Small machine shops and measuring rooms want to check parts with a hand-held blue-laser 3D scanner without an operator holding it. They need a six-axis collaborative arm that carries the scanner around a part, on a stand that also houses its controller. The same arm must take other tools later. We expect to sell 1,000 a year.

It works indoors at 10 to 35 °C, in workshop dust, on a concrete floor, with people beside it.

These neighbours are fixed:
- **Scanner:** 211 × 94 × 47 mm, 447 g, one 1/4-20 thread 6 mm deep in its flat broad side. Its 12 V USB-C cable has moulded plugs.
- **Controller:** 280 × 300 × 450 mm. It gives 48 V DC at 15 A, a field bus, a safety relay and battery-backed 24 V.

We have turning, milling, sheet-metal, welding and assembly shops. Foundries, forges, moulders, extruders, gear cutters, board assemblers and coaters are within reach.

| Target | Value |
|---|---|
| Payload at the tool face | 5 kg |
| Reach, shoulder axis to tool face | 919 mm |
| Speed of each axis | 180°/s |
| Repeatability | ±0.05 mm |
| Tool face | ISO 9409-1-50-4-M6 |
| Mass of the arm | at most 25 kg |
| Mass with stand, without controller | at most 120 kg |
| Floor space of the stand, with its fittings and cables | at most 700 × 700 mm |
| Height of the arm's foot | 600 to 800 mm |
| Emergency stop on the stand | at least 600 mm up, IEC 60204-1 |
| Trapped person | can be freed without drive power, ISO 10218-1 |
| Failed joint | exchanged on site in half a day |
| Works cost, without scanner and controller | at most €9,000 |

## Design

**What the reach and payload ask**

I put the last axis 136 mm beside the forearm and the tool face 103.5 mm beyond the wrist pitch axis. For 919 mm, the shoulder and wrist pitch axes must then lie √(919² − 136²) − 103.5 = 805 mm apart. Two equal links do that: each runs 400 mm along and 50 mm across, so √(400² + 50²) = 403 mm.

The load's lever is longest when the wrist's offset lies in the plane of the arm: 0.94 m. The payload then asks 5 × 9.81 × 0.94 = 46 N m of the shoulder. With the links' own weight I estimate 107 N m for the straight arm with the offset sideways, to be confirmed by weighing.

**Gears without play**

At 919 mm, a planetary gear with 5 arcminutes of play lets the tool wander 0.00145 × 919 = 1.3 mm. The target is ±0.05 mm, so every joint gets a strain wave gear. A 19-bit encoder on each output resolves 2π × 919 / 524,288 = 0.011 mm at the tool.

A ratio of 100 turns 180°/s into 3,000 rpm, which suits a 48 V frameless motor. At the shoulder:

- **Motor:** 1.5 N m × 100 × 0.75 efficiency gives 112 N m. I rate the joint at 110.
- **Gear:** size 25 takes 204 N m at peak. I allow 200.
- **Bearing:** at a stop, the shoulder's 200 N m and an estimated sideways push of 260 N, 0.2 m above the waist joint, tilt that joint with about 250 N m. Its bearing is rated at 350 N m.
- **Brake:** 2 N m × 100 holds 200 N m.

The size 25 flexible cup is held by eight M6 screws on a 30 mm circle. Plain steel grips only 8 × 11 kN × 0.15 × 0.015 m = 198 N m. A diamond-coated shim raises the friction to 0.4 and the grip to over 520 N m.

**Three joint sizes, not six**

The waist and elbow take the shoulder's joint unchanged. The elbow's payload asks 5 × 9.81 × 0.54 = 26 N m plus its links, so I rate it at 70.

Forearm roll carries the load at most 171 mm off its axis, or 8.4 N m. Wrist pitch carries it 103.5 mm off, or 5.1 N m. Both use a size 17 gear, where 0.42 × 100 × 0.6 gives 25 N m. Tool roll has a size 14 gear rated at 10 N m, enough for 5 kg held 200 mm off centre. It shares the size 17 joint's shaft, brake, rear flange and end cap.

One drive board serves all six joints. The cost aim decides this: six tailored joints would be slightly lighter but would divide every purchase.

**Joints as cartridges**

Building gear and motor straight into the links would save some housings, but a failed gear would then have to be rebuilt on site. Each joint is therefore a closed cartridge, run in on the bench and clocked by a dowel so that it keeps its zero.

The housings are turned from 6061. The spigot that centres the gear, the bearing's seat and the stator's seat are cut in one chucking, because the first two set the wave generator's run-out and the third the motor's air gap. Rotor shafts are 42CrMo4 with ground seats. Lip seals keep dust out, and a second seal keeps gear grease off the motor and brake.

**Links that resist twist**

With the elbow bent, a waist stop twists the upper arm. An open trough would be soft, so under its cover a 4.5 mm wall closes the casting to a box, with 4 mm walls elsewhere. The cover carries none of the arm's load.

Milling this link needs a block of about 512 × 162 × 55 mm, or 12 kg, and cannot leave a closed box. Pressure die casting does not suit a sand core. Gravity die casting in A356-T6 does, at 1,000 a year, for all six links. It asks for draft, 1.5 mm of stock on machined faces and openings for the core prints. Some of those openings also give access to boards and plugs, and caps or covers close them.

The upper arm's cover and the links' caps are PC-ABS mouldings, 2.5 mm thick.

**Wires inside, scanner cable outside**

Power and bus wires run from board to board through a tube in each hollow joint, which turns with the output and keeps them off the rotor. Nothing grips them there, so each wire takes the twist by itself.

I would like the scanner's cable inside too, but its plug is 12.9 mm wide and the wrist tubes have an 8 mm bore. It runs along the far side of the links in clips, with slack at each joint.

**Holding the scanner by one screw**

A sawn length of extruded 6063 angle carries the scanner. Its foot takes the ISO screw circle and pin. Its 8 mm leg takes the 1/4-20 screw, which enters the scanner by 4.7 mm. One screw would let the scanner turn, so a rib stands 0.2 mm under its flat rear face.

**A stand that is bolted down**

A waist stop puts 200 N m into the floor. Standing free on feet 286 mm from the centre, at a friction of 0.3, the machine would need 200 / (0.3 × 0.286 × 9.81) = 238 kg. The limit is 120 kg. Four M12 anchors, 296 mm out, take 169 N each instead. A shoulder stop also tilts the stand with about 200 + 260 × 1.065 = 477 N m, which pulls under 1 kN on each anchor, rated at 10 kN. The arm must not run before they are set: the installation manual must say so, as a yellow label on the front panel, on the power button's side, already does.

The frame is welded from 50 × 50 × 3 mm tube on a 20 mm floor plate. The door side leaves an opening 324 × 540 mm, through which the controller passes. Panels and plates are laser cut, which needs no tooling.

**Stopping and freeing**

The stand's stop button, a hand-held stop station and the pendant socket are in series to the safety relay. Torque-off lines then cut the gate drivers and close the brakes without firmware. A hold-to-run button on the foot feeds the brakes from the battery-backed 24 V while the motors stay dead.

**Bought parts**

I buy gears, bearings, motors, brakes, encoders, seals, connectors, buttons, hinges, levelling feet and anchors.

**Assembly and service**

1. Weld, coat, level and anchor the stand.
2. Build and zero the six cartridges.
3. Fit the waist joint and shoulder to the foot, plug the leads through the open sole and bolt the foot down.
4. Add joints and links outward, plugging each joint to the last.
5. Close the covers, then fit bracket, scanner and outer cable.

In service, the cover and the drive board come off first. The end cap then slides off a joint and the brake draws off over the encoder rings.

**Check against the brief**

- **Payload:** missed at full reach, and not shown even for a load centred close to the tool face, where the 1.5 N m to spare is less than the doubt in the estimated weights. The straight arm needs an estimated 107 of 110 N m. Turning the wrist's offset into the arm's plane adds about 1.5 N m from the payload alone. A load centred 100 mm in front of the tool face adds 4.9 N m. That makes 113 against 110 N m, so such a load must be derated there. To end that before release, the shoulder's motor must give 1.7 N m: 1.7 × 100 × 0.75 = 127 N m, over a tenth above the estimate and within the gear's lasting 140. The joint may grow heavier, and a longer one needs more room in the foot, under the shoulder's cap and under the arm cover, where the shared joint's wires have almost none to spare. The scanner and bracket weigh only 0.6 kg.
- **Reach:** met, 920 mm with the wrist's offset sideways.
- **Speed:** met by the drives' rating, 3,000 rpm / 100 = 180°/s on all six axes.
- **Repeatability:** to be tested.
- **Tool face:** met: four M6 on 50 mm, 31.5 mm recess, 63 mm boss and 6 mm pin hole.
- **Arm mass:** met by estimate, 21 kg.
- **Total mass:** met by estimate, 102 kg.
- **Floor space:** met, about 540 × 595 mm with stop station and cables.
- **Foot height:** met, 710 mm.
- **Emergency stop:** met by the fixed button, at 610 mm. The hand-held station is stowed lower, at 560 mm, and is meant for use at the operator's place.
- **Freeing a person:** provided for, to be tested.
- **Joint exchange in half a day:** to be tested.
- **Dust and 10 to 35 °C:** sealed joints, to be tested.
- **Works cost:** not costed; suppliers' prices and shop hours must be added up against the €9,000 before release. Shared joints, one drive board, cast links and untooled sheet parts serve it.

One weak spot stays open. The outer cable has an estimated 355 mm between its clips at tool roll, where up to 332 mm is needed, and 335 mm at wrist pitch, where up to 305 mm is. Both loops must be lengthened, or measured over the whole travel, before release.

One more thing needs a cure before release, and until then the arm isn't fit to run with people beside it:

- **Travel:** There are no mechanical end stops, so the controller alone limits travel and keeps the links apart. A separate safety-rated monitor of position, speed and torque must open the safety relay at a limit; contact forces have to be tested, and may cost speed near people. Where the monitor sits, and how it reads the joints without relying on the controller, has to be worked out.

Neither the stronger motor nor the monitor is in the model yet: it still has the shoulder's 1.5 N m motor and the present room around that joint.

design.py (build123d, millimetres) builds the pieces and their assembly, and ends with product, the parts list, where each made piece names the folder of its shop programs. Part 1 of 4:

FILE: design.py
"""Six-axis collaborative arm, 5 kg and 919 mm, with a blue-laser 3D scanner, on its stand."""
import functools
import math
from types import SimpleNamespace as Sizes

from build123d import *


# ---------------------------------------------------------------- axes
STAND_TOP = 700  # top plate above the floor
ADAPTER_W, ADAPTER_T = 195, 10
SHOULDER_Z = 355  # J2 above the sole
LINK = 400  # J2 to J3, and J3 to J5, along the link
CRANK = 50  # J3 lies so far behind the upper arm and above the forearm
WRIST_Y = 136  # J6 beside the forearm
FLANGE_Z = 103.5  # J5 to the tool face
POSE = {"J1": 10, "J2": -25, "J3": -63.5, "J4": -6, "J5": -92.5, "J6": 8}  # from the upright arm
RANGE = {"J1": 180, "J2": 135, "J3": 150, "J4": 180, "J5": 180, "J6": 360}  # to each side of the upright arm
CLOCK = {"J1": 30, "J2": 120, "J3": 180, "J4": 180, "J5": 180, "J6": 90}  # each joint's dowel in the link that holds it, so that the plugs face their wires
SPEED, RATIO, PAYLOAD = 180, 100, 5

BASE = Pos(0, 0, STAND_TOP + ADAPTER_T)
SHOULDER = BASE * Rot(0, 0, POSE["J1"])
UPPER_ARM = SHOULDER * Pos(0, 0, SHOULDER_Z) * Rot(0, POSE["J2"], 0)
ELBOW = UPPER_ARM * Pos(CRANK, 0, LINK) * Rot(0, POSE["J3"], 0)
FOREARM = ELBOW * Pos(-CRANK, 0, LINK) * Rot(0, 0, POSE["J4"])
WRIST = FOREARM * Rot(0, POSE["J5"], 0) * Pos(0, WRIST_Y, 0)
TOOL = WRIST * Pos(0, 0, FLANGE_Z) * Rot(0, 0, POSE["J6"])
HERE, TO_Y, TO_MINUS_Y, TO_X, TO_MINUS_X, DOWN = Location(), Rot(-90, 0, 0), Rot(90, 0, 0), Rot(0, 90, 0), Rot(0, -90, 0), Rot(180, 0, 0)  # where each turns +z

# ---------------------------------------------------------------- the skin
WALL = 4  # castings
SKIN = 2.5  # mouldings
STOCK, CAST_R = 1.5, 2  # on cast faces that are machined; radius of cast inside corners
GAP = 0.5  # each link ends so far short of a joint's seam
SNUG, PLAY, SLIP, EASY = 0.01, 0.03, 0.06, 0.1  # a spigot under its bore: one that centres a gear, a close one, one that slips in by hand, and one that only guides
LEAD = 0.5  # lead-in chamfers

WAIST_Z = 130
FOOT = [(0, 123, 2.4), (30, 121, 2.3), (55, 116, 2.1), (68, 110, 2), (76, 103, 2), (82, 94, 2), (92, 83, 2), (105, 72, 2), (118, 64.5, 2), (WAIST_Z + 1, 59.7, 2)]  # z, half width, fullness
BLOCK_X, BLOCK_W, BLOCK_H, BLOCK_BLEND = 140, 100, 80, 4  # connector block
NOTCH, NOTCH_R, NOTCH_Z, NOTCH_BLEND = 72, 12, 8.5, 2.5  # corner notches for the foot's bolts
FOOT_BOLTS = 170  # side of their square
FACET_Y, FACET_W, FACET_Z, PENDANT_Z = -116, 56, 7, 31  # the flat at the front, and its socket
BUTTON_X, BUTTON_Z, RELEASE_L = 124, 52, 20  # power button on the block's side; the brake release button lies opposite
PLATE_W, PLATE_Z, PLATE_T = 84, (7, 72), 6  # connector plate
POWER_Z, SIGNAL_Z, SIGNAL_Y = 28, 57, 17  # its sockets

COLUMN = [(60.5, WAIST_Z - 1), (54.5, 150), (50.5, 180), (48, 210), (47, 245), (48.5, 280), (53.5, 310), (57, 332), (57.5, 350)]  # r, z
LABEL_Z, LABEL_ARC = (189, 231), 130
HEAD_R, HEAD_SEAM, HEAD_BACK, HEAD_ROUND, HEAD_BLEND = 61, -52, 60, 50, 25  # the J2 barrel: radius, y of its seam and its crown, radii of its back and its blend

ARM_SPINE = [(0, 0, 60.5), (40, 0, 56), (80, 0, 51), (130, -1, 48), (190, -1, 47.5), (240, 1, 47.5), (290, 7, 47.5), (325, 16, 47.5), (363, 33, 48.5), (LINK, CRANK, 51)]  # z, x, half width
ARM_RIM = -100  # y of the cover's seam
TROUGH_DEPTH, TROUGH_FULL, HUB_BLENDS = 44, 3, (3, 7)
COVER_HEIGHT, COVER_FULL = 36, 2.6
COVER_SIDE_SCREWS = [(102, -1), (222, -1), (325, -1), (102, 1), (195, 1), (293, 1)]  # z on the spine, side
COVER_HUB_SCREWS = [(0, 0), (0, 180), (-1, -32), (-1, 60), (-1, 150)]  # end of the spine, angle
COVER_INSET, COVER_SEAT, COVER_HOLE = 5.5, 3, 3.8  # screws from the edge; plastic under their heads; their holes
DECK_T, DECK_R, PRINT_D, PRINT_L, PRINT_Z = 4.5, 3, 30, 20, [125, 205, 285]  # the wall under the cover that closes the upper arm to a box: thickness, inside corners; the holes and prints of its core
HARNESS_Z, ARM_CLIP_Z = [90, 315], [122, 272]  # cable clips on that wall, and outside

ELBOW_R, ELBOW_SEAM, ELBOW_BACK, ELBOW_ROUND = 50.5, -45, 47, (14, 41)  # y where its back begins to round in, and the radius that it ends with
CAP_R, CAP_PCD, CAP_LUG, HEAD_CAP_Y, HEAD_OPENING = 39, 69, 5.5, 51, 62  # one cap over the J3 screws, another over J2's board
DOME_R, DOME_H, DOME_EDGE = 31.2, 12.5, 8  # its dome, over J2's plugs and J4's spare wire
ROOT = [(-14, -42, 15, 18), (4, -62, 35, 32), (24, -77, 33, 39), (42, -84, 21, 41), (62, -89, 7, 42), (100, -95, -4, 44), (140, -95, -5, 45), (193, -93.5, -6.5, 43.5)]  # z, x from, x to, half width
ROOT_BLEND = 12
RING_Z, RING_W, RING_R, RING_T = 192, 12, 43.5, 2  # the silver ring: from J3, width, radius, thickness
RING_SCREW_ANGLE = 15
KEY_ANGLE, KEY_DEPTH = 15, 8  # slot in the forearm for its hub's pin, under the ring

TUBE = [(43.7, RING_Z - LINK - 1), (40, -160), (38, -110), (38, -60), (38, -10)]  # the forearm: r, z from J5
BARREL_SEAM, BARREL_END = 72, -81  # the J5 barrel along y
BARREL_R, BARREL_SEAM_R, BARREL_END_R, BARREL_EDGE, BARREL_BLEND = 44, 40.5, 38.5, 17, 18
CAP_Y, CAP_TAIL = -10, (-47, -86, -44)  # the silver cap's seam; z where its tail begins, z and y where it ends
CAP_SCREWS = [(0, CAP_Y, 38.5), (31.5, CAP_Y, -23), (-31.5, CAP_Y, -23), (0, -29, -77)]  # where they seat on the casting

HOUSING_R, HOUSING_TOP_R = 43, 41  # the J6 housing
HOUSING_SEAM, HOUSING_TOP = 66, -73.5  # z from J5, toward the tool
NECK_R, NECK_BLEND = 40.3, 13
SLANT_Z, SLANT = -14, 44  # the wrist cap's seam: z on the J6 axis, and its slope
DISC_R, DISC_T, DISC_EDGE, TEACH_Y = 40, 8, 1, 18  # the end disc and its bevel
POST_X, POST_L, WRIST_CLIP_Z = 34.5, 55, 36  # posts that hold the wrist cap; the cable clip on the housing's far side
TOOL_RING_R, TOOL_BOSS_H = 42.5, 8
ISO_D, ISO_PCD, ISO_RECESS, ISO_PIN = 63, 50, 31.5, 6  # ISO 9409-1-50-4-M6

BRACKET_X, BRACKET_W, BRACKET_T, LEG_T, LEG_L = (-44, 25), 56, 6, 8, 81
BRACKET_TAIL, TOOL_CLIP_AT = 15, (1, 37.5)  # the bracket is so much longer on its far side, for the clip that takes the cable's pull off the plug
FENCE_X, FENCE_GAP = (-11, -6), 0.2  # rib under the scanner's flat back, which keeps it from turning on its screw
SCANNER = [(13, 12, 74), (17, 16.5, 87), (36, 21.7, 102), (51, 23.2, 105), (70, 23.2, 107.5), (87, 22.5, 103), (103, 20, 97), (107, 17.5, 94)]  # z, half thickness, half length
SCANNER_END = [(13, 79), (36, 99), (70, 105.5), (107, 92)]  # z, half length: the creases between the three flats of each end
SCANNER_SEAM, END_PANEL = 1, (24, 18, 5)  # width and depth of the seam between its body and its rear shell; width, length and corner of the sunk panel at each end of that shell
SCANNER_T, SCANNER_SCREW_Z = 47, 61  # its 1/4-20 tripod thread
WINDOW_L, WINDOW_W, LENSES = 168, 26, [(-68, 18), (68, 18), (-24, 9), (0, 12), (24, 9)]  # y, diameter
USB_AT = (83, 27)  # y, z of the scanner's socket

STAND_W, TUBE_W, TUBE_WALL, TUBE_R = 454, 50, 3, 4.5  # EN 10210
TOP_W, TOP_T, TOP_GRID, GRID_DEPTH = 480, 10, 25, 6  # the grid's holes are blind, so that nothing falls on the control box
FEET_H, CAP_T, FLOOR_T = 30, 10, 20
EAR_X, EAR_W, EAR_L, ANCHOR_Y, ANCHOR_H = 150, 50, 53, 255, 70  # four ears of the floor plate, and their M12 anchors, which a drill reaches past the top plate
PANEL_T, PANEL_INSET, PANEL_GAP, PANEL_SCREW, STRIP_W, STRIP_T = 1.5, 4, 1, 18, 30, 5
DOOR_T, DOOR_Z, HINGE_Y, HINGE_Z, HINGE_D, HINGE_L = 2, (60, 670), -212, (156, 574), 10, 40
GLANDS = [("Cable", 20, 125, 450), ("Cable", 12, 70, 590), ("Cable", 12, 105, 590), ("Split", 16, 125, 545)]  # kind, thread, y, z on the right panel; a split gland takes a cable with its plugs on
REAR_GLANDS, STOP_AT = [("Cable", 20, 110, 150), ("Split", 16, 60, 150), ("Cable", 12, 20, 330)], (-90, 610)  # on the rear panel: mains, the scanner's data, the stop station's cable; the stop button, over 600 high to IEC 60204-1
STATION_AT, STATION_W, STATION_T, STATION_GLAND, STATION_MAGNET = (60, 560), 68, 53, 20, (40, 8)  # the hand-held stop station, as it is stowed there
HANK_W, HANK_L, HANK_TURNS, STATION_CABLE = 130, 200, 7, 6  # its 4 m of cable hang round it
VENT_W, VENT_H, VENT_PITCH, VENT_N, VENT_Z = 6, 60, 12, 21, (230, 490)  # air in and out for the controller
WARNING_SIZE, WARNING_AT = (120, 60, 0.4), (0, 560)  # the label that forbids running the arm unanchored: width, height, thickness; x, z on the front panel

# ---------------------------------------------------------------- the joints
# Each is a cartridge with its output face on z = 0 and all else below.
OUTER_TOP, PILOT_H, SEAL_H, SKIRT = -3.5, 2.5, 5, 8  # top of the bearing's outer ring; the next link's recess, seal and skirt
FLANGE_D, FLANGE_PCD, FLANGE_BODY, FLANGE_T, FLANGE_N = 75, 69, 63, 6, 8  # wrist joints are screwed in from the front
STEP_PCD, STEP_N, STEP_CLOCK, LIP_T = 84, 12, 15, 6  # large joints are screwed to a lip from the rear
REAR_T, REAR_SCREWS, BRAKE_SCREWS, LEAD_WAY, LEAD_HOLE = 7, [90, 210, 330], [0, 120, 240], 30, 6  # rear flange; angles of its screws and of the leads
PILLAR_PCD, PILLARS, PILLAR_H, READER_GAP, READER_T = 42, [60, 180, 300], 4, 3.5, 1.5  # the board's spacers; the encoder's reader behind the brake
END_T, END_PILOT, END_NOTCH = 3.5, 4, 12  # end cap: floor, length in the motor housing, notch for the leads
RACE_LIP, RACE_LIP_T = 0.75, 0.8  # flange of the cable tube's bearing: height, thickness
READ_GAP, TUBE_PITCH, TUBE_THREAD, RING_THREAD = 0.7, 0.5, 7, 5  # from the magnet rings to their reader; the fine thread that sets it: pitch, length on the cable tube and in the ring
PAD_X, PAD_Y, PAD_T = (16, 27), (-9, 7), 4.5  # thermal pad under the board's bridge
PIN_D, PIN_L = 3, 10  # dowels that clock joints and flanges
TIGHT, RACE_FIT, PIN_FIT, RUBBER_FIT = 0.03, 0.012, 0.02, 0.3  # press fits: hubs, bearing rings, dowels, rubber
GLUE, RACE_GLUE, EDGE = 0.04, 0.02, 0.3  # a bond line, that of a bearing, a broken edge
SLOTS, POLES = 18, 16
POWER_D, PHASE_D, BUS_D, PAIR_D = 1.6, 1.4, 2.2, 1.8  # one 0.82 mm2 power wire, one 0.5 mm2 motor wire, five thin wires together, and two
POWER_X, BUS_X, COLLAR_H = 1.2, -2.2, 1.5  # where power and bus lie in a hollow shaft; the collar of their bush
PLUG_H, PLUG_PITCH, GH_H, XH_H = 17.6, 3, 7.3, 9.8  # mated heights over a board: Micro-Fit 3.0 with its pitch, JST GH and JST XH

PCB, BOARD_D, BOARD_HOLE, BOARD_NOTCH = 1.6, 60, 11, (11, 12)  # the drive board; depth and width of its notch for the leads
BOARD_CLOCK = 30  # its x points to the motor plug, so far from the joint's
PLUGS = {"brake": (24.5, -30), "motor": (22.5, 0), "power in": (22.5, 60), "bus in": (24, 95), "tool": (25, 123), "teach": (13.8, 233.5), "power out": (22.5, 180), "bus out": (24, 211), "encoder": (24, 244)}  # radius, angle
CAN_H = 12.8  # the two link capacitors
BOARD_SCREWS = [angle - BOARD_CLOCK for angle in PILLARS]
TOOL_BOARD_D, TOOL_BOARD_HOLE, TOOL_BOARD_PCD, TOOL_BOARD_SCREWS = 58, 18, 46, [60, 180, 300]
TOOL_PLUGS = {"power in": (13, 120), "bus in": (13, 240), "socket": (20, 0)}
INLET_X, INLET_Z, INLET_W, INLET_L, INLET_CORNER = 62, 46, 44, 96, 14  # the inlet board hangs face down in the foot, so that it is plugged through the open sole
INLET_SCREWS = [(-12, 43.5), (8, 22)]  # its standoffs, to each side
STANDOFF_M = 3  # both threads, major diameter
STANDOFF_PITCH = 0.5  # thread pitch
STANDOFF_L = 30  # length of the hexagon, the height that it gives
STANDOFF_STUD = 6  # stud length
STANDOFF_AF = 5.5  # width across flats
STANDOFF_DEPTH = 6  # female thread depth
INLET_PLUGS = {"power out": (-13, 9.5), "bus out": (-16, 22), "power in": (16, 0), "bus in": (17.5, -16.5), "safety": (17.5, 17), "button": (17.5, 29.5), "release": (17.5, -29), "pendant": (-2, 34)}  # x, y


def joint(**given):
    """A joint's sizes, with the levels of its stack."""
    j = Sizes(**given)
    j.race_z = 0.5 - j.ring_h  # where the bearing's outer ring seats
    j.top_z = j.race_z + 2  # the gear housing's front, and where a wrist joint's flange seats in its link
    j.flange_z = j.top_z - FLANGE_T
    j.boss_z = -j.ring_h - j.boss_t  # the floor of the flexible cup
    j.seat_z = -j.ring_h - j.cup  # the circular spline's two faces
    j.spline_z = j.seat_z - j.spline_w
    j.cam_z = j.spline_z + 1  # the wave generator's rear face
    j.front_z = j.spline_z - j.setback  # the front rotor bearing's front face
    j.seal_z = j.front_z + 1 + j.seal_w  # the shaft seal's front face
    j.hub_z = j.seal_z + 0.5  # the wave generator's shoulder
    j.stack_z = j.front_z - j.ball_w - 4.5  # the stator's shoulder
    j.rear_z = j.stack_z - j.room - j.coil - 1  # the rear flange's two faces
    j.brake_z = j.rear_z - REAR_T
    j.spring_z = j.brake_z + 1.5 + j.spring_h  # the rear rotor bearing's rear face
    j.coder_z = j.brake_z - j.brake_h
    j.reader_z = j.coder_z - READER_GAP
    j.end_z = j.reader_z - READER_T - END_T  # the end cap's back
    j.board_z = j.end_z - PILLAR_H
    j.step_z = j.spline_z - j.step
    j.tube_z = (j.end_z - RACE_LIP_T, j.front_z + j.tube_up)
    j.brake_d = j.stator_d + 1
    j.magnet_d = j.coder_d + 9  # the motor's magnet ring, over which the brake draws off
    return j


LARGE_MOTOR = dict(drive="Large", stator_d=70, gap_d=51, rotor_bore=40, room=22, coil=5, barrel_d=76, ball_d=30, ball_mid=33, ball_od=42, ball_w=7, spring_h=2, spring_t=0.5, spring_id=35, cam_bore=26, cam_l=10, shaft_bore=20,
                   brake_h=13, brake_bore=28, brake_pcd=60, brake_screw=25, brake_nm=2, coder_bore=26, coder_d=25, reader_d=48, reader_m=2.5, tube_d=18, tube_up=46, seal_d=37, seal_w=4, phase_wires=2,
                   steady=Sizes(ball_d=20, ball_mid=22.6, ball_od=27, ball_w=4))
WRIST_MOTOR = dict(drive="Wrist", stator_d=50, gap_d=35, rotor_bore=26, room=14, coil=4, barrel_d=56, ball_d=17, ball_mid=19.9, ball_od=26, ball_w=5, spring_h=1.4, spring_t=0.3, spring_id=21.4, cam_bore=15, cam_l=6, shaft_bore=12,
                   brake_h=12, brake_bore=16, brake_pcd=42, brake_screw=22, brake_nm=0.4, coder_bore=15, coder_d=16, reader_d=35, reader_m=2, tube_d=10, tube_up=39, seal_d=23, seal_w=3, phase_wires=1,
                   steady=Sizes(ball_d=12, ball_mid=14.2, ball_od=18, ball_w=4))
LARGE = joint(name="Large", size=25, torques=(87, 140, 204), ring_d=85, ring_h=18.5, race_r=29.5, roller=4.5, rows=(3.3, -3.3), bearing=(19, 350), face_d=56, out_pcd=44, out_n=12, out_m=5, out_l=16, web=7, dowel=3, dowel_l=10,
              spline_d=85, spline_w=10, bolt_pcd=75, bolt_n=12, bolt_m=4, bolt_l=50, pitch_d=63.5, cup=21.8, cup_t=0.7, boss_d=40, boss_t=5.3, shim=0.1, boss_bore=20, boss_pcd=30, boss_n=8, boss_m=6, clamp_t=3, boss_l=16,
              body_d=91, cup_room=66, collar_d=91, step=15.5, setback=2, stack=22, motor_nm=1.5, grams=(210, 84, 105, 300, 290, 196, 125, 134), **LARGE_MOTOR)
MEDIUM = joint(name="Medium", size=17, torques=(24, 39, 54), ring_d=62, ring_h=21.5, race_r=21, roller=4, rows=(2.5, -4.5), bearing=(8.9, 120), face_d=40, out_pcd=30, out_n=8, out_m=4, out_l=14, web=7, dowel=3, dowel_l=10,
               spline_d=60, spline_w=6.5, bolt_pcd=54, bolt_n=12, bolt_m=3, bolt_l=50, pitch_d=43.18, cup=21.4, cup_t=0.5, boss_d=27.2, boss_t=3.6, shim=0, boss_bore=11, boss_pcd=19, boss_n=6, boss_m=5, clamp_t=2.5, boss_l=12,
               body_d=FLANGE_BODY, cup_room=46, collar_d=62, step=12.5, setback=2, stack=14, motor_nm=0.42, grams=(75, 30, 42, 180, 190, 69, 43, 49), **WRIST_MOTOR)
SMALL = joint(name="Small", size=14, torques=(7.8, 11, 28), ring_d=55, ring_h=16.5, race_r=16.5, roller=3, rows=(0,), bearing=(3.6, 35), face_d=32, out_pcd=24, out_n=8, out_m=3, out_l=10, web=5, dowel=2, dowel_l=8,
              spline_d=50, spline_w=6, bolt_pcd=44, bolt_n=6, bolt_m=3, bolt_l=40, pitch_d=35.56, cup=18.5, cup_t=0.4, boss_d=24.5, boss_t=3, shim=0, boss_bore=11, boss_pcd=18, boss_n=6, boss_m=4, clamp_t=2.5, boss_l=12,
              body_d=FLANGE_BODY, cup_room=38, collar_d=0, step=2.5, setback=3.5, stack=8, motor_nm=0.25, grams=(45, 18, 27, 125, 85, 40, 43, 32), **WRIST_MOTOR)

# where each output face lies: in the link that holds the joint, and in the link that it turns
J1_Z = 154
J2_Y = ARM_RIM + LARGE.web
J3_Y = ELBOW_SEAM - GAP - LARGE.step_z
J4_Z = RING_Z + 4
J5_Y = BARREL_SEAM + GAP + SKIRT
J6_Z = HOUSING_SEAM + GAP + SKIRT
J1_IN = J1_OUT = Pos(0, 0, J1_Z)
J2_IN, J2_OUT = Pos(0, J2_Y, SHOULDER_Z) * TO_MINUS_Y, Pos(0, J2_Y, 0) * TO_MINUS_Y
J3_IN, J3_OUT = Pos(CRANK, J3_Y, LINK) * TO_Y, Pos(0, J3_Y, 0) * TO_Y
J4_IN, J4_OUT = Pos(-CRANK, 0, J4_Z), Pos(0, 0, J4_Z - LINK)
J5_IN, J5_OUT = Pos(0, J5_Y, 0) * TO_Y, Pos(0, J5_Y - WRIST_Y, 0) * TO_Y
J6_IN, J6_OUT = Pos(0, 0, J6_Z), Pos(0, 0, J6_Z - FLANGE_Z)

BELL_D, BELL_FLANGE_D, BELL_PCD, BELL_N, BELL_T = 98, 113, 105, 12, 7  # waist flange
MOUNT_D, MOUNT_PCD, MOUNT_N, MOUNT_CLOCK = 111, 102, 8, 30  # ring that holds J2 in the shoulder
HUB_D, HUB_N = 74, 12  # forearm hub
TOOL_HUB_D, TOOL_HUB_BORE, TOOL_HUB_H, TOOL_LEDGE, TOOL_PCD, TOOL_N, TOOL_SOCKET_Z = 77, 64, 15, 8.5, 70, 6, 9  # tool hub
TOOL_RELIEF_D, TOOL_SEAT_D, TOOL_RELIEF = 62, 6, 1  # its ledge is sunk round three bosses, so that the tool board's copper stands clear of it
LID_D, LID_T, LID_PCD, LID_N, LID_OPENING = 208, 2, 198, 8, 186  # cover in the sole
FOOT_DOWEL, FOOT_SLOT = (90, 62), (2, 6.04, 6.8)  # x, y of the foot's first dowel; travel, width and depth of the slot for the second
CLIP_X, CLIP_T, CLIP_W = 10, 1.2, 10  # nylon P-clips: cable to screw, band

PITCH = {2: 0.4, 2.5: 0.45, 3: 0.5, 4: 0.7, 5: 0.8, 6: 1, 8: 1.25, 10: 1.5, 12: 1.75}
CLEAR = {2.5: 2.9, 3: 3.4, 4: 4.5, 5: 5.5, 6: 6.6, 8: 9, 10: 11, 12: 14}
CAP_HEAD = {2: (3.8, 1.5), 2.5: (4.5, 2), 3: (5.5, 2.5), 4: (7, 3), 5: (8.5, 4), 6: (10, 5), 8: (13, 6)}  # ISO 4762: head, key
BUTTON_HEAD = {2.5: (4.7, 1.4, 1.5), 3: (5.7, 1.65, 2), 4: (7.6, 2.2, 2.5), 5: (9.5, 2.75, 3)}  # ISO 7380: head, height, key
SUNK_HEAD, SUNK_KEY = 2.24, {2.5: 1.5, 3: 2, 4: 2.5, 6: 4, 10: 6}  # ISO 10642: head over thread, key


# ---------------------------------------------------------------- sketches and holes
def chamfered(points):
    """The corners of an outline; a negative third number breaks that corner."""
    out = []
    for k, p in enumerate(points):
        if len(p) == 3 and p[2] < 0:
            for q in (points[k - 1], points[(k + 1) % len(points)]):
                share = -p[2] / math.dist(p[:2], q[:2])
                out.append((p[0] + (q[0] - p[0]) * share, p[1] + (q[1] - p[1]) * share))
        else:
            out.append(p)
    return out


def outline(points, plane=Plane.XY):
    """A closed sketch through (u, v) corners; a positive third number rounds that corner."""
    points = chamfered([p for p, q in zip(points, [*points[1:], points[0]]) if math.dist(p[:2], q[:2]) > 0.001])
    with BuildSketch(plane) as sketch:
        with BuildLine():
            Polyline(*[p[:2] for p in points], close=True)
        make_face()
        for u, v, radius in (p for p in points if len(p) == 3):
            fillet(sketch.vertices().sort_by_distance((u, v, 0))[0], radius)
    return sketch.sketch


def meridian(at):
    return Plane(at * Plane.XZ.location)


def axis_of(at):
    return Axis(at.position, Plane(at).z_dir)


def spin(points, at=HERE, mode=Mode.ADD):
    """Revolves half a section, given as (r, z) corners, about the z of its place."""
    revolve(outline(points, meridian(at)), axis_of(at), mode=mode)


def flowing(points, corners, at=HERE):
    """Half the section of a round piece whose side is one curve through (r, z), closed by straight lines."""
    with BuildSketch(meridian(at)) as sketch:
        with BuildLine():
            Spline(*points)
            Polyline(points[-1], *corners, points[0])
        make_face()
    return sketch.sketch


def band(inner, outer, low, high, edge=0):
    """The section of a plain ring, from its diameters, with broken edges."""
    return [(d / 2, z, -edge) if edge and d else (d / 2, z) for d, z in ((inner, low), (outer, low), (outer, high), (inner, high))]


def eased(rows, count):
    """Rows at even steps, on curves that pass through the given ones and never overshoot them."""
    steps = [math.hypot(b[0] - a[0], max(abs(v - u) for u, v in zip(a[1:], b[1:]))) for a, b in zip(rows, rows[1:])]
    rates = [[(v - u) / h for u, v in zip(a, b)] for a, b, h in zip(rows, rows[1:], steps)]
    slopes = [rates[0], *([2 * p * q / (p + q) if p * q > 0 else 0 for p, q in zip(a, b)] for a, b in zip(rates, rates[1:])), rates[-1]]
    out = []
    for i in range(count):
        s, k = i * sum(steps) / (count - 1), 0
        while k < len(steps) - 1 and s > steps[k]:
            s, k = s - steps[k], k + 1
        t, h = s / steps[k], steps[k]
        out.append([(1 + 2 * t) * (1 - t) ** 2 * a + t * (1 - t) ** 2 * h * p + t * t * (3 - 2 * t) * b + t * t * (t - 1) * h * q for a, b, p, q in zip(rows[k], rows[k + 1], slopes[k], slopes[k + 1])])
    return out


def oval(x, z, a, b, full=2, count=24):
    """A level section about (x, 0, z) with half axes a and b; full: 2 is an ellipse, 4 a rounded box."""
    turns = [2 * math.pi * (k / count + 0.5) for k in range(count)]
    reach = [(abs(math.cos(t)) ** full + abs(math.sin(t)) ** full) ** (-1 / full) for t in turns]
    points = [(x + a * r * math.cos(t), b * r * math.sin(t), z) for t, r in zip(turns, reach)]
    return Face(Wire([Edge.make_spline(points, periodic=True, parameters=list(range(count + 1)))]))


def smooth(points, first, last):
    """A curve through evenly spaced points, with its directions at both ends."""
    ways = [first * (points[1] - points[0]).length, last * (points[-1] - points[-2]).length]
    return Edge.make_spline(points, ways, parameters=list(range(len(points))), scale=False)


def inside(curve, wall):
    """The (r, z) points that lie a wall inside a rising curve."""
    near = [(curve[max(k - 1, 0)], curve[min(k + 1, len(curve) - 1)]) for k in range(len(curve))]
    return [(r - wall * (b[1] - a[1]) / math.dist(a, b), z + wall * (b[0] - a[0]) / math.dist(a, b)) for (r, z), (a, b) in zip(curve, near)]


def on_side(curve, z):
    """The place at height z on the +y side of a round link: its z looks outward, its y runs along the link."""
    side = Edge.make_spline([(0, r, level) for r, level in curve])
    share = min((k / 400 for k in range(401)), key=lambda s: abs((side @ s).Z - z))
    return Plane(side @ share + Vector(0, 0.04, 0), (1, 0, 0), (side % share).cross(Vector(1, 0, 0))).location


def circle_of(pcd, angles, z=0.0, at=HERE, turn=HERE):
    """Places on a circle; angles is a list, or (count, first angle)."""
    if isinstance(angles, tuple) and len(angles) == 2:
        angles = [angles[1] + 360 * k / angles[0] for k in range(angles[0])]
    return [at * Rot(0, 0, a) * Pos(pcd / 2, 0, z) * turn for a in angles]


def square_of(side, z=0.0, at=HERE, turn=HERE):
    return [at * Pos(x * side / 2, y * side / 2, z) * turn for x, y in ((1, 1), (-1, 1), (-1, -1), (1, -1))]


def drilled(places, d, depth, **more):
    """Holes that go from each place down its -z. through: they break out at depth. bore: (d, depth) of a counterbore. sink: d of a countersink. above: how far metal stands over the place."""
    return Sizes(**{**dict(places=places, d=d, depth=depth, through=True, thread=0, pitch=0, reamed=False, bore=None, sink=0, above=0.0), **more})


def tapped(places, m, depth, through=False, pitch=None, **more):
    return drilled(places, m, depth, through=through, thread=m, pitch=pitch or PITCH[m], **more)


def reamed(places, d, depth, through=True, **more):
    return drilled(places, d, depth, through=through, reamed=True, **more)


def drill_depth(h):
    """How deep the drill of a blind hole goes at its full diameter."""
    return h.depth + (1.5 * h.pitch + 0.2 if h.thread else 0.8 if h.reamed else 0)


def drill_size(h):
    return round(h.d - h.pitch + 0.001, 2 if h.d < 3 else 1) if h.thread else round(h.d - 0.2, 1) if h.reamed else h.d


def drill(holes):
    """Cuts patterns of holes in the piece that is being built."""
    for h in holes:
        r, core, top = h.d / 2, drill_size(h) / 2, h.above + 0.2
        mouth = [(h.bore[0] / 2, top), (h.bore[0] / 2, -h.bore[1]), (r, -h.bore[1])] if h.bore else [(h.sink / 2 + top, top), (r, r - h.sink / 2)] if h.sink else [(r, top)]
        end = [(r, -h.depth - 0.3), (0, -h.depth - 0.3)] if h.through else [(r, -h.depth), *([(core, -h.depth), (core, -drill_depth(h))] if core < r else []), (0, -drill_depth(h) - 0.6 * core)]
        with BuildPart(mode=Mode.PRIVATE) as cutter:
            spin([(0, top), *mouth, *end])
        add([place * cutter.part for place in h.places], mode=Mode.SUBTRACT)


def recess(at, top, steps):
    """Stepped bores down the z of a place, from the face at top: (diameter, level of its floor, lead-in of its mouth)."""
    return Sizes(at=at, top=top, steps=steps)


def bore(*recesses):
    """Cuts recesses in the piece that is being built."""
    for r in recesses:
        points, level = [(0, r.top)], r.top
        for d, floor, lead in r.steps:
            points += [(d / 2 + lead, level), (d / 2, level - lead), (d / 2, floor)] if lead else [(d / 2, level), (d / 2, floor)]
            level = floor
        spin([*points, (0, level)], r.at, Mode.SUBTRACT)


def output_holes(j, at=HERE):
    """The screws by which a link's web sits on a joint's output ring, and the dowel that clocks it."""
    return [drilled(circle_of(j.out_pcd, (j.out_n, 0), j.web, at), CLEAR[j.out_m], j.web), drilled(circle_of(j.out_pcd, [180 / j.out_n], j.web, at), j.dowel + EASY, j.web)]


def output_steps(j):
    """Seal seat, pilot, seat of the cable bush's collar, and cable hole of that web, seen from the joint."""
    return [(j.ring_d + 6, -PILOT_H, LEAD), (j.face_d + PLAY, 0, 0.3), (j.tube_d + 8, COLLAR_H, 0), (j.tube_d + 6, j.web + 2, 0)]


def output_recess(j, at, face, first=()):
    return recess(at * DOWN, face + 2, [*first, *[(d, -z, lead) for d, z, lead in output_steps(j)]])


def flange_recess(j, at, face, outer):
    """The face and seat of a link that takes a wrist joint from the front."""
    return recess(at, face + STOCK + 1, [(outer, face, 0), (FLANGE_D + 1, j.flange_z, 0.3), (FLANGE_BODY, j.flange_z - 13, 0.3)])


def pin_hole(places, depth, through=False, **more):
    """Takes the free end of a dowel that clocks a piece."""
    return drilled(places, PIN_D + EASY, depth, through=through, **more)


def flange_holes(j, at, clock):
    return [tapped(circle_of(FLANGE_PCD, (FLANGE_N, 22.5), j.flange_z, at), 3, 7), pin_hole(circle_of(FLANGE_PCD, [clock], j.flange_z, at), 5)]


def flange_core(j, face):
    """The core's print and neck behind such a face, as (r, z) in the joint's frame."""
    wide, narrow = (FLANGE_D + 1) / 2 - STOCK - 1, FLANGE_BODY / 2 - STOCK
    return [(0, face + 30), (wide, face + 30), (wide, j.flange_z + STOCK, CAST_R), (narrow, j.flange_z + STOCK), (narrow, j.flange_z - 14), (0, j.flange_z - 14)]


def lip_holes(at, clock, **spot_face):
    """Screws that draw a large joint onto a lip, and the dowel that clocks it."""
    return [drilled(circle_of(STEP_PCD, (STEP_N, STEP_CLOCK), LARGE.step_z - LIP_T, at, DOWN), CLEAR[4], LIP_T, **spot_face), pin_hole(circle_of(STEP_PCD, [clock], LARGE.step_z, at), LIP_T + spot_face.get("above", 0), True)]


def lip_recess(at, d):
    """The face under their heads."""
    return recess(at * DOWN, LIP_T + 2 - LARGE.step_z, [(d, LIP_T - LARGE.step_z, 0)])


# ---------------------------------------------------------------- base
def corner_notch(grow, low):
    """One corner notch with its draft, or the lump of wall round it."""
    edge = NOTCH - grow
    with BuildPart() as notch:
        extrude(outline([(edge, edge, NOTCH_R + grow), (160, edge), (160, 160), (edge, 160)], Plane.XY.offset(low)), BLOCK_H + 15, taper=-2)
        fillet(notch.faces().sort_by(Axis.Z)[0].edges(), CAST_R)
    return notch.part


def block(less):
    half, top, low = BLOCK_W / 2 - less, BLOCK_H - less, 6 if less else -STOCK
    front = BLOCK_X - less - 1.2 if less else BLOCK_X + STOCK + 1.2  # its draft lies in the stock
    with BuildPart() as part:
        extrude(outline([(80, -half), (front, -half, 7 - less), (front, half, 7 - less), (80, half)], Plane.XY.offset(low)), top - low, taper=1)
        fillet(part.faces().sort_by(Axis.Z)[-1].edges().filter_by(lambda e: e.center().X > 85), 5 - less / 2)
    return part.part


@functools.cache
def base_outside():
    with BuildPart() as part:
        loft([oval(0, z, r, r, full) for z, r, full in eased([(-STOCK, *FOOT[0][1:]), *FOOT[1:]], 18)])
        add(block(0))
        fillet(part.edges(Select.NEW).filter_by(lambda e: e.center().Z > 0), BLOCK_BLEND)
        add([Rot(0, 0, a) * corner_notch(0, NOTCH_Z) for a in (0, 90, 180, 270)], mode=Mode.SUBTRACT)
        fillet(part.edges(Select.NEW), NOTCH_BLEND)
        extrude(outline([(-FACET_W / 2, FACET_Y - STOCK, 4), (-FACET_W / 2, -140), (FACET_W / 2, -140), (FACET_W / 2, FACET_Y - STOCK, 4)], Plane.XY.offset(FACET_Z)), BLOCK_H, taper=-1, mode=Mode.SUBTRACT)
    return part.part


@functools.cache
def base_core():
    """The room in the foot, round the well that takes J1, and its two prints."""
    lip, mouth = J1_Z + LARGE.step_z, BELL_FLANGE_D / 2 - STOCK
    rows = [(z, r, row[2]) for (r, z), row in zip(inside([(r, z) for z, r, _ in FOOT], WALL + 0.5), FOOT)]
    with BuildPart() as part:
        loft([oval(0, z, r, r, full) for z, r, full in eased([(6, rows[0][1], rows[0][2]), *rows[1:-1]], 16)])
        add(block(WALL + 0.5))
        add([Rot(0, 0, a) * corner_notch(WALL + 1, 0) for a in (0, 90, 180, 270)], mode=Mode.SUBTRACT)
        with Locations((0, FACET_Y - 9, 25)):
            Box(FACET_W + 10, 30, 62, mode=Mode.SUBTRACT)  # the wall behind the flat
        with Locations(*circle_of(LID_PCD + 4, (LID_N, 22.5), 6)):
            Cone(9, 6, 12, mode=Mode.SUBTRACT)  # bosses for the cover's screws
        for p in INLET_BOSSES:
            spin([(0, STOCK), (4, STOCK, 1), (4.6, -35), (0, -35)], p, Mode.SUBTRACT)
        spin([(0, lip - LIP_T - 1), (52, lip - LIP_T - 1, 3), (57, 111, CAST_R), (75, 111), (75, WAIST_Z), (0, WAIST_Z)], mode=Mode.SUBTRACT)
        spin([(0, -25), (LID_OPENING / 2 - 1, -25), (LID_OPENING / 2, 0), (LID_OPENING / 2, 8), (LARGE.barrel_d / 2 - STOCK, 8), (LARGE.barrel_d / 2 - STOCK, lip + STOCK), (47, lip + STOCK, CAST_R), (52.5, 112), (mouth, 119), (mouth, WAIST_Z + 25), (0, WAIST_Z + 25)])
    return part.part


BLOCK_FACE = Pos(BLOCK_X, 0, sum(PLATE_Z) / 2) * TO_X * Rot(0, 0, 90)  # x across, y up
FACET = Pos(0, FACET_Y, PENDANT_Z) * TO_MINUS_Y
BUTTON_FACE = Pos(BUTTON_X, -BLOCK_W / 2 + 2.2, BUTTON_Z) * TO_MINUS_Y
RELEASE_FACE = Pos(BUTTON_X, -BUTTON_FACE.position.Y, BUTTON_Z) * TO_Y
INLET_HOLES = [Pos(x, side * y) for x, y in INLET_SCREWS for side in (1, -1)]
INLET_BOSSES = [Pos(INLET_X, 0, INLET_Z + STANDOFF_L) * DOWN * p for p in INLET_HOLES]
PLATE_H = PLATE_Z[1] - PLATE_Z[0]
PLATE_SCREWS = [Pos(x * (PLATE_W / 2 - 5), y * (PLATE_H / 2 - 8)) for x in (1, -1) for y in (1, -1)]
WINDOW = (PLATE_W - 22, PLATE_H - 10)
FOOT_DOWELS = [Pos(side * FOOT_DOWEL[0], side * FOOT_DOWEL[1]) for side in (1, -1)]
DOWEL_SLOT = FOOT_DOWELS[1] * Rot(0, 0, math.degrees(math.atan2(FOOT_DOWEL[1], FOOT_DOWEL[0])))  # x points to the first dowel
BASE_CLIP = Pos(0, FOOT[1][1], FOOT[1][0]) * Rot(8 - 90, 0, 0)  # the scanner cable's clips are on the far side


def base_recesses():
    return [recess(HERE, WAIST_Z + 3, [(140, WAIST_Z - GAP, 0), (BELL_FLANGE_D + 1, 117, 0.3), (LARGE.body_d + 2, J1_Z + LARGE.step_z, 0), (LARGE.barrel_d, J1_Z + LARGE.step_z - LIP_T - 2, LEAD)]),
            recess(DOWN, STOCK + 1, [(300, 0, 0), (LID_D + 1, -LID_T - 0.3, 0)]),
            recess(FACET, STOCK + 2, [(38, 0, 0)]),
            *(recess(face, 3, [(24, 0, 0)]) for face in (BUTTON_FACE, RELEASE_FACE)), lip_recess(J1_IN, STEP_PCD + 8)]


def base_holes():
    return [*lip_holes(J1_IN, CLOCK["J1"]), drilled(square_of(FOOT_BOLTS, NOTCH_Z), CLEAR[8], NOTCH_Z), reamed([FOOT_DOWELS[0] * DOWN], 6, 6.5),
            tapped(circle_of(LID_PCD, (LID_N, 22.5), LID_T + 0.3, turn=DOWN), 3, 6.8), tapped([BLOCK_FACE * p for p in PLATE_SCREWS], 4, 7, True),
            tapped(INLET_BOSSES, 3, STANDOFF_STUD + 1, bore=(10, 0), above=STOCK), tapped([FACET], 22, 8, True, 1), *(tapped([face], 19, 6, True, 1) for face in (BUTTON_FACE, RELEASE_FACE)), tapped([BASE_CLIP], 4, 5, True)]


def make_base():
    with BuildPart() as base:
        add(base_outside())
        add(base_core(), mode=Mode.SUBTRACT)
        bore(*base_recesses())
        with BuildSketch(Plane(BLOCK_FACE)):
            Rectangle(BLOCK_W + 10, BLOCK_H + 20)
        extrude(amount=STOCK + 2, mode=Mode.SUBTRACT)
        with BuildSketch(Plane(BLOCK_FACE)):
            RectangleRounded(*WINDOW, 7)
        extrude(amount=-7, mode=Mode.SUBTRACT)
        with BuildSketch(Plane(DOWEL_SLOT)):
            SlotCenterToCenter(*FOOT_SLOT[:2])
        extrude(amount=FOOT_SLOT[2], mode=Mode.SUBTRACT)
        drill(base_holes())
    return base.part


# ---------------------------------------------------------------- shoulder
HEAD = Pos(0, 0, SHOULDER_Z) * TO_Y  # z along J2, away from the upper arm
HEAD_CAP = HEAD * Pos(0, 0, HEAD_CAP_Y) * Rot(0, 0, 90)
SHOULDER_CLIP = on_side(COLUMN, 245)
MOUNT_Z, MOUNT_PIN = LARGE.step_z - LIP_T, MOUNT_CLOCK + 180 / MOUNT_N  # the mounting ring's rear face and its dowel, in the joint's frame


def head(less, front):
    return [(0, front), (HEAD_R - less, front), (HEAD_R - less, HEAD_BACK - less, HEAD_ROUND - less), (0, HEAD_BACK - less)]


@functools.cache
def shoulder_outside():
    with BuildPart() as part:
        revolve(flowing(COLUMN, [(0, COLUMN[-1][1]), (0, COLUMN[0][1])]), Axis.Z)
        spin(head(0, HEAD_SEAM + GAP - STOCK), HEAD * Rot(0, 0, -90))
        fillet(part.edges(Select.NEW).filter_by(lambda e: e.bounding_box().max.Y > HEAD_SEAM), HEAD_BLEND)
    return part.part


@functools.cache
def shoulder_core():
    ledge = J2_Y - MOUNT_Z
    column = inside(COLUMN, WALL)[2:]
    foot = BELL_D / 2 - STOCK - 0.5
    with BuildPart() as part:
        revolve(flowing(column, [(0, column[-1][1]), (0, WAIST_Z - 40), (foot, WAIST_Z - 40), (foot, J1_Z + 10)]), Axis.Z)
        spin(band(0, 2 * HEAD_R - 1, -70, ledge + 12), HEAD, Mode.SUBTRACT)  # the barrel's wall runs on across the column
        fillet(part.edges(Select.NEW), CAST_R)
        mouth = MOUNT_D / 2 - STOCK
        spin([(0, HEAD_SEAM - 35), (mouth, HEAD_SEAM - 35), (mouth, ledge - STOCK, CAST_R), (46.5, ledge - STOCK), (46.5, ledge + 10), (HEAD_R - WALL, ledge + 10, 3), *head(WALL, 0)[2:]], HEAD * Rot(0, 0, -90))
        spin(band(0, 2 * CAP_R + 12, -SKIN, 20), HEAD_CAP, Mode.SUBTRACT)  # the cap's seat, its three lugs, and a second print
        with Locations(*circle_of(CAP_PCD + 2, (3, 0), -SKIN, HEAD_CAP)):
            Cylinder(5, 2 * (CAP_LUG - SKIN), mode=Mode.SUBTRACT)
        spin(band(0, HEAD_OPENING - 2 * STOCK, -CAP_LUG - 2, 35), HEAD_CAP)
    return part.part


def shoulder_recesses():
    return [recess(DOWN, -WAIST_Z + 3, [(135, -WAIST_Z - GAP, 0), (BELL_D, -J1_Z - LARGE.web - 1, LEAD)]),
            recess(J2_IN, J2_Y - HEAD_SEAM + 3, [(135, J2_Y - HEAD_SEAM - GAP, 0), (MOUNT_D, MOUNT_Z, LEAD)]),
            recess(HEAD_CAP, HEAD_BACK + 1 - HEAD_CAP_Y, [(2 * CAP_R + 0.6, 0, 0), (HEAD_OPENING, -CAP_LUG - 1, 0)])]


def shoulder_holes():
    return [tapped(circle_of(BELL_PCD, (BELL_N, 15), WAIST_Z + GAP, turn=DOWN), 4, 8.2), tapped(circle_of(MOUNT_PCD, (MOUNT_N, MOUNT_CLOCK), MOUNT_Z, J2_IN), 5, 10, True),
            pin_hole(circle_of(BELL_PCD, [0], WAIST_Z + GAP, turn=DOWN), 4), pin_hole(circle_of(MOUNT_PCD, [MOUNT_PIN], MOUNT_Z, J2_IN), 5),
            tapped(circle_of(CAP_PCD, (3, 0), 0, HEAD_CAP), 3, CAP_LUG, True), tapped([SHOULDER_CLIP], 4, 5, True)]


def make_shoulder():
    with BuildPart() as shoulder:
        add(shoulder_outside())
        add(shoulder_core(), mode=Mode.SUBTRACT)
        bore(*shoulder_recesses())
        drill(shoulder_holes())
    return shoulder.part


def make_label():
    """The aluminium rating label, as it lies on the column."""
    side = Edge.make_spline([(r, 0, z) for r, z in COLUMN])
    points = [(p.X, p.Z) for p in (side @ (k / 200) for k in range(201)) if LABEL_Z[0] <= p.Z <= LABEL_Z[1]][::4]
    with BuildPart() as label:
        with BuildSketch(meridian(Rot(0, 0, -90 - LABEL_ARC / 2))):
            with BuildLine():
                inner, outer = Spline(*[(r + 0.04, z) for r, z in points]), Spline(*[(r + 0.44, z) for r, z in points])
                Line(inner @ 0, outer @ 0)
                Line(inner @ 1, outer @ 1)
            make_face()
        revolve(axis=Axis.Z, revolution_arc=LABEL_ARC)
    return label.part


# ---------------------------------------------------------------- upper arm and its cover
@functools.cache
def spine():
    """Along the upper arm: middle, half width, direction, and how fast it widens."""
    rows = [(Vector(x, 0, z), r) for z, x, r in eased(ARM_SPINE, 121)]
    near = [(rows[max(k - 1, 0)], rows[min(k + 1, len(rows) - 1)]) for k in range(len(rows))]
    return [(middle, r, (b[0] - a[0]).normalized(), (b[1] - a[1]) / (b[0] - a[0]).length) for (middle, r), (a, b) in zip(rows, near)]


def outward(way, grow, side):
    return Vector(way.Z, 0, -way.X) * side * math.sqrt(1 - grow ** 2) - way * grow


def arm_plan(y, share, less):
    """The upper arm's outline at y: its half widths less a wall, times a share."""
    rows = [(middle + Vector(0, y, 0), (r - less) * share, way, grow * share) for middle, r, way, grow in spine()[::8]]
    sides = {side: [middle + outward(way, grow, side) * r for middle, r, way, grow in rows] for side in (1, -1)}
    arcs = [Edge.make_three_point_arc(sides[side][k], rows[k][0] - rows[k][2] * rows[k][1] * side, sides[-side][k]) for k, side in ((0, 1), (-1, -1))]
    ends = [smooth([arc @ (k / 8) for k in range(9)], arc % 0, arc % 1) for arc in arcs]
    return Face(Wire([ends[0], smooth(sides[-1], arcs[0] % 1, arcs[1] % 0), ends[1], smooth(sides[1][::-1], arcs[1] % 1, arcs[0] % 0)]))


def arm_sections(depth, full, less, past):
    """Outlines from past the cover's seam to a crown that lies depth away from it."""
    sense, lean = math.copysign(1, depth), 0.04
    out = [arm_plan(ARM_RIM - sense * past, 1, less)]
    for turn in map(math.radians, (12, 24, 36, 48, 58, 68, 77, 84)):
        reach = (math.cos(turn) ** full + math.sin(turn) ** full) ** (-1 / full)
        rise = reach * math.sin(turn)
        out.append(arm_plan(ARM_RIM + (depth - sense * less) * rise, reach * math.cos(turn) * (1 - lean * rise), less))
    return out


def arm_place(z, side, inset):
    """A place on the cover's seam, so far in from the edge; its x looks outward, its z toward the cover."""
    middle, r, way, grow = min(spine(), key=lambda row: abs(row[0].Z - z))
    out = outward(way, grow, side)
    return Plane(middle + out * (r - inset) + Vector(0, ARM_RIM, 0), out, (0, -1, 0)).location


def cover_screws():
    hubs = [Pos(ARM_SPINE[end][1], ARM_RIM, ARM_SPINE[end][0]) * TO_MINUS_Y * Rot(0, 0, angle) * Pos(ARM_SPINE[end][2] - COVER_INSET, 0) for end, angle in COVER_HUB_SCREWS]
    return [*(arm_place(z, side, COVER_INSET) for z, side in COVER_SIDE_SCREWS), *hubs]


def along_arm(y, turn, levels):
    """Places along the middle of the upper arm."""
    rows = [min(spine(), key=lambda row: abs(row[0].Z - z)) for z in levels]
    return [Pos(middle + Vector(0, y, 0)) * Rot(0, math.degrees(math.atan2(way.X, way.Z)), 0) * turn for middle, _, way, _ in rows]


HARNESS_CLIPS = along_arm(ARM_RIM, TO_MINUS_Y, HARNESS_Z)
ARM_CLIPS = along_arm(ARM_RIM + TROUGH_DEPTH, TO_Y, ARM_CLIP_Z)


def scallop(r, low, high, reach=12):
    """A drafted slot that is open toward +x."""
    with BuildPart() as part:
        with BuildSketch(Plane.XY.offset(low)):
            SlotCenterPoint((reach / 2, 0), (0, 0), 2 * r)
        extrude(amount=high - low, taper=-1)
    return part.part


LOW_HUB, HIGH_HUB = TO_Y * Rot(0, 0, 90), Pos(CRANK, 0, LINK) * TO_Y * Rot(0, 0, -90)  # z along +y


@functools.cache
def upper_arm_outside():
    rim = ARM_RIM - STOCK
    with BuildPart() as part:
        loft(arm_sections(TROUGH_DEPTH, TROUGH_FULL, 0, STOCK))
        spin([(0, rim), (HEAD_R + 0.3, rim), (HEAD_R - 0.7, HEAD_SEAM - GAP + STOCK), (0, HEAD_SEAM - GAP + STOCK)], LOW_HUB)
        fillet(part.edges(Select.NEW).filter_by(lambda e: e.center().Y > ARM_RIM), HUB_BLENDS[0])
        spin([(0, rim), (ELBOW_R + 1.2, rim), (ELBOW_R, ELBOW_SEAM - GAP + STOCK), (0, ELBOW_SEAM - GAP + STOCK)], HIGH_HUB)
        fillet(part.edges(Select.NEW).filter_by(lambda e: e.center().Y > ARM_RIM), HUB_BLENDS[1])
    return part.part

def cover_bosses():
    return [p * Pos(0, 0, 4) * DOWN * Solid.make_cone(4.2, 5.4, 60) for p in cover_screws()]


@functools.cache
def upper_arm_core():
    """The sand core of the closed box between the hubs, with three prints on the cover's side."""
    rim, floor = ARM_RIM - STOCK - 1, ARM_RIM + TROUGH_DEPTH
    with BuildPart() as part:
        loft(arm_sections(TROUGH_DEPTH, TROUGH_FULL, WALL, -DECK_T))
        fillet(part.faces().sort_by(Axis.Y)[0].edges(), DECK_R)
        spin([(0, rim - 1), (HEAD_R - 1.5, rim - 1), (HEAD_R - 0.3, floor), (0, floor)], LOW_HUB, Mode.SUBTRACT)
        spin([(0, rim - 1), (ELBOW_R + 1.5, rim - 1), (ELBOW_R + 1.5, floor), (0, floor)], HIGH_HUB, Mode.SUBTRACT)
        for hub in (Pos(0, rim - 1, 0), Pos(CRANK, rim - 1, LINK) * Rot(0, 25, 0)):
            with BuildSketch(Plane(hub * TO_Y)):
                Rectangle(2 * HEAD_R + 4, 66)
            extrude(amount=TROUGH_DEPTH + 5, taper=-2, mode=Mode.SUBTRACT)  # no thin wedges of sand beside the hubs
        add(cover_bosses(), mode=Mode.SUBTRACT)
        for p in HARNESS_CLIPS:
            spin([(0, 0), (7, 0), (5, -7, CAST_R), (0, -7)], p, Mode.SUBTRACT)
        for p in along_arm(ARM_RIM, TO_MINUS_Y, PRINT_Z):
            spin([(0, -DECK_T - 1), (PRINT_D / 2, -DECK_T - 1), (PRINT_D / 2 - 1, PRINT_L), (0, PRINT_L)], p)
    return part.part


def upper_arm_room():
    """What the die leaves open from the cover's side: the cup that takes J3, and a groove that cores the heavy ring round J2's seal."""
    rim, lip, hole = ARM_RIM - STOCK - 1, ELBOW_SEAM - GAP - LIP_T - 1, LARGE.barrel_d / 2 - STOCK
    with BuildPart() as part:
        spin([(0, rim), (47.6, rim), (46.4, lip, CAST_R), (hole, lip), (hole - 0.4, ELBOW_SEAM - GAP + STOCK), (0, ELBOW_SEAM - GAP + STOCK)], HIGH_HUB)
        spin([(47, rim), (55.5, rim), (54.5, rim + 12, 2), (49, rim + 12, 2)], LOW_HUB)
        add(cover_bosses(), mode=Mode.SUBTRACT)
    return part.part


def upper_arm_pocket():
    """What the die leaves open from the shoulder's side, round J2's nose."""
    face, seal, pilot = J2_Y - HEAD_SEAM + GAP - STOCK, LARGE.ring_d / 2 + 3 - STOCK, LARGE.face_d / 2 - STOCK
    with BuildPart() as part:
        spin([(0, -STOCK), (pilot - 0.2, -STOCK, CAST_R), (pilot, -PILOT_H - STOCK), (seal - 0.2, -PILOT_H - STOCK, CAST_R), (seal, -SKIRT - STOCK), (55, -SKIRT - STOCK, 3), (56.2, face), (0, face)], J2_OUT)
    return part.part


def upper_arm_recesses():
    low, high = HEAD_SEAM - GAP - J2_Y, ELBOW_SEAM - GAP
    return [output_recess(LARGE, J2_OUT, low + STOCK, [(2 * HEAD_R + 4, low, 0), (LARGE.body_d + 6, SKIRT, 0)]),
            recess(Pos(CRANK, 0, LINK) * TO_Y, high + STOCK + 1, [(2 * ELBOW_R + 6, high, 0), (LARGE.barrel_d, high - LIP_T - 2, LEAD)]), lip_recess(J3_IN, STEP_PCD - 4.5)]


def upper_arm_holes():
    return [*output_holes(LARGE, J2_OUT), *lip_holes(J3_IN, CLOCK["J3"], bore=(7.6, 0), above=2), tapped(cover_screws(), 3, 8), tapped(HARNESS_CLIPS, 4, 7, True), tapped(ARM_CLIPS, 4, 4.5, True)]


def make_upper_arm():
    with BuildPart() as arm:
        add(upper_arm_outside())
        add([upper_arm_core(), upper_arm_room(), upper_arm_pocket()], mode=Mode.SUBTRACT)
        with Locations((0, ARM_RIM - 5, LINK / 2)):
            Box(LINK, 10, 2 * LINK, mode=Mode.SUBTRACT)  # the rim is faced
        bore(*upper_arm_recesses())
        drill(upper_arm_holes())
    return arm.part


@functools.cache
def cover_outside():
    with BuildPart() as part:
        loft(arm_sections(-COVER_HEIGHT, COVER_FULL, 0, 0))
        add([p * scallop(3.2, COVER_SEAT, COVER_HEIGHT + 2) for p in cover_screws()], mode=Mode.SUBTRACT)
    return part.part


@functools.cache
def cover_room():
    with BuildPart() as part:
        loft(arm_sections(-COVER_HEIGHT, COVER_FULL, SKIN, 1))
        add([p * scallop(5, -2, COVER_HEIGHT + 2) for p in cover_screws()], mode=Mode.SUBTRACT)
    return part.part


def cover_holes():
    return [drilled([p * Pos(0, 0, COVER_SEAT) for p in cover_screws()], COVER_HOLE, COVER_SEAT)]


def make_arm_cover():
    with BuildPart() as cover:
        add(cover_outside())
        add(cover_room(), mode=Mode.SUBTRACT)
        drill(cover_holes())
    return cover.part


# ---------------------------------------------------------------- elbow
CAP_SEAT_Y, ELBOW_BORE = ELBOW_BACK - SKIN, LARGE.body_d + 2  # the bore turns round J3's housings
ELBOW_CAP = Pos(0, CAP_SEAT_Y, 0) * TO_Y * Rot(0, 0, 100)
ELBOW_CLIP = Pos(-CRANK, ROOT[-2][3], ROOT[-2][0]) * TO_Y
AXIS_CLIP, AXIS_CLIP_Z = Pos(0, CAP_SEAT_Y + DOME_H, 0) * TO_Y * Rot(0, 0, 145), 3.5  # holds the scanner's cable on J3's axis, so that it can't wind round the elbow


def root_sections(rows, less):
    near = [(rows[max(k - 1, 0)], rows[min(k + 1, len(rows) - 1)]) for k in range(len(rows))]
    thick = [[less * math.hypot(1, (b[i] - a[i]) / (b[0] - a[0])) for i in (1, 2, 3)] for a, b in near]
    rows = [(z, x0 + t[0], x1 - t[1], half - t[2]) for (z, x0, x1, half), t in zip(rows, thick)]
    return [oval((x0 + x1) / 2, z, (x1 - x0) / 2, half) for z, x0, x1, half in eased(rows, 14)]


@functools.cache
def elbow_outside():
    face = ELBOW_SEAM + GAP - STOCK
    with BuildPart() as part:
        loft(root_sections(ROOT, 0))
        with BuildSketch(meridian(TO_Y)):
            with BuildLine():
                back = TangentArc((ELBOW_R + 0.3, ELBOW_ROUND[0]), (ELBOW_ROUND[1], ELBOW_BACK), tangent=(-0.3, ELBOW_ROUND[0]))
                Polyline(back @ 1, (0, ELBOW_BACK), (0, face), (ELBOW_R - 0.2, face), (ELBOW_R + 0.6, 0), back @ 0)
            make_face()
        revolve(axis=Axis.Y)
        fillet(part.edges(Select.NEW), ROOT_BLEND)
    return part.part


@functools.cache
def elbow_cores():
    """The core of the root and the room behind the web; the core round J3's nose."""
    web, face = J3_Y + LARGE.web + STOCK, RING_Z - GAP - J4_Z
    with BuildPart() as root:
        loft(root_sections([(12, -69, 20, 35), *ROOT[2:-1], (J4_Z + MEDIUM.flange_z - 11, *ROOT[-2][1:])], WALL))
        spin(band(0, 2 * ELBOW_R - 1, ELBOW_SEAM - 5, web), TO_Y, Mode.SUBTRACT)  # the barrel's wall and web run on across the root
        spin([(0, web + 0.01), (ELBOW_R - WALL - 2, web + 0.01, CAST_R), (ELBOW_ROUND[1] - 0.5, ELBOW_BACK - 8, 4), (30, ELBOW_BACK - 8), (30, ELBOW_BACK + 25), (0, ELBOW_BACK + 25)], TO_Y)
        spin(flange_core(MEDIUM, face), J4_IN)
    with BuildPart() as nose:
        seal = LARGE.ring_d / 2 + 3 - STOCK
        pilot, end = LARGE.face_d / 2 - STOCK, ELBOW_SEAM - J3_Y - 50
        spin([(0, -STOCK), (pilot, -STOCK, CAST_R), (pilot, -PILOT_H - STOCK), (seal, -PILOT_H - STOCK, CAST_R), (seal, -SKIRT - STOCK), (ELBOW_BORE / 2 - STOCK, -SKIRT - STOCK - 1), (ELBOW_BORE / 2 - STOCK, end), (0, end)], J3_OUT)
    return [root.part, nose.part]


def elbow_recesses():
    low = J3_Y - ELBOW_SEAM - GAP
    (seal, floor, _), *rest = output_recess(LARGE, J3_OUT, SKIRT).steps
    return [recess(J3_OUT * DOWN, low + STOCK + 1, [(2 * ELBOW_R + 12, low, 0), (ELBOW_BORE, SKIRT, LEAD), (seal, floor, 0), *rest]),  # no cutter reaches the seal seat's mouth; the seal's own chamfer leads it in
            recess(TO_Y, ELBOW_BACK + 1, [(2 * CAP_R + 0.6, CAP_SEAT_Y, 0), (57, J3_Y + LARGE.web, 0)]),
            flange_recess(MEDIUM, J4_IN, RING_Z - GAP - J4_Z, 100)]


def elbow_holes():
    return [*output_holes(LARGE, J3_OUT), *flange_holes(MEDIUM, J4_IN, CLOCK["J4"]), tapped(circle_of(CAP_PCD, (3, 0), 0, ELBOW_CAP), 3, CAP_LUG, True), tapped([ELBOW_CLIP], 4, 4.5, True)]


def make_elbow():
    with BuildPart() as elbow:
        add(elbow_outside())
        add(elbow_cores(), mode=Mode.SUBTRACT)
        bore(*elbow_recesses())
        drill(elbow_holes())
    return elbow.part


def joint_cap_section(less):
    """Half the section of the cap's outside, or of the room under its dome."""
    wall, crown = DOME_R - less, DOME_H - less
    foot = [(wall + 0.1, 0)] if less else [(wall, SKIN), (CAP_R - 0.1, SKIN), (CAP_R, 0)]
    return outline([(0, 0), (0, crown), (wall - 0.4, crown, DOME_EDGE - less), *foot], Plane.XZ)


def joint_cap_holes():
    return [drilled(circle_of(CAP_PCD, (3, 0), SKIN), CLEAR[3], SKIN)]


def make_joint_cap():
    with BuildPart() as cap:
        revolve(joint_cap_section(0), Axis.Z)
        revolve(joint_cap_section(SKIN), Axis.Z, mode=Mode.SUBTRACT)
        drill(joint_cap_holes())
    return cap.part


# ---------------------------------------------------------------- forearm and its silver cap
FOREARM_FACE = RING_Z + GAP - LINK
RING_MID = FOREARM_FACE + RING_W / 2
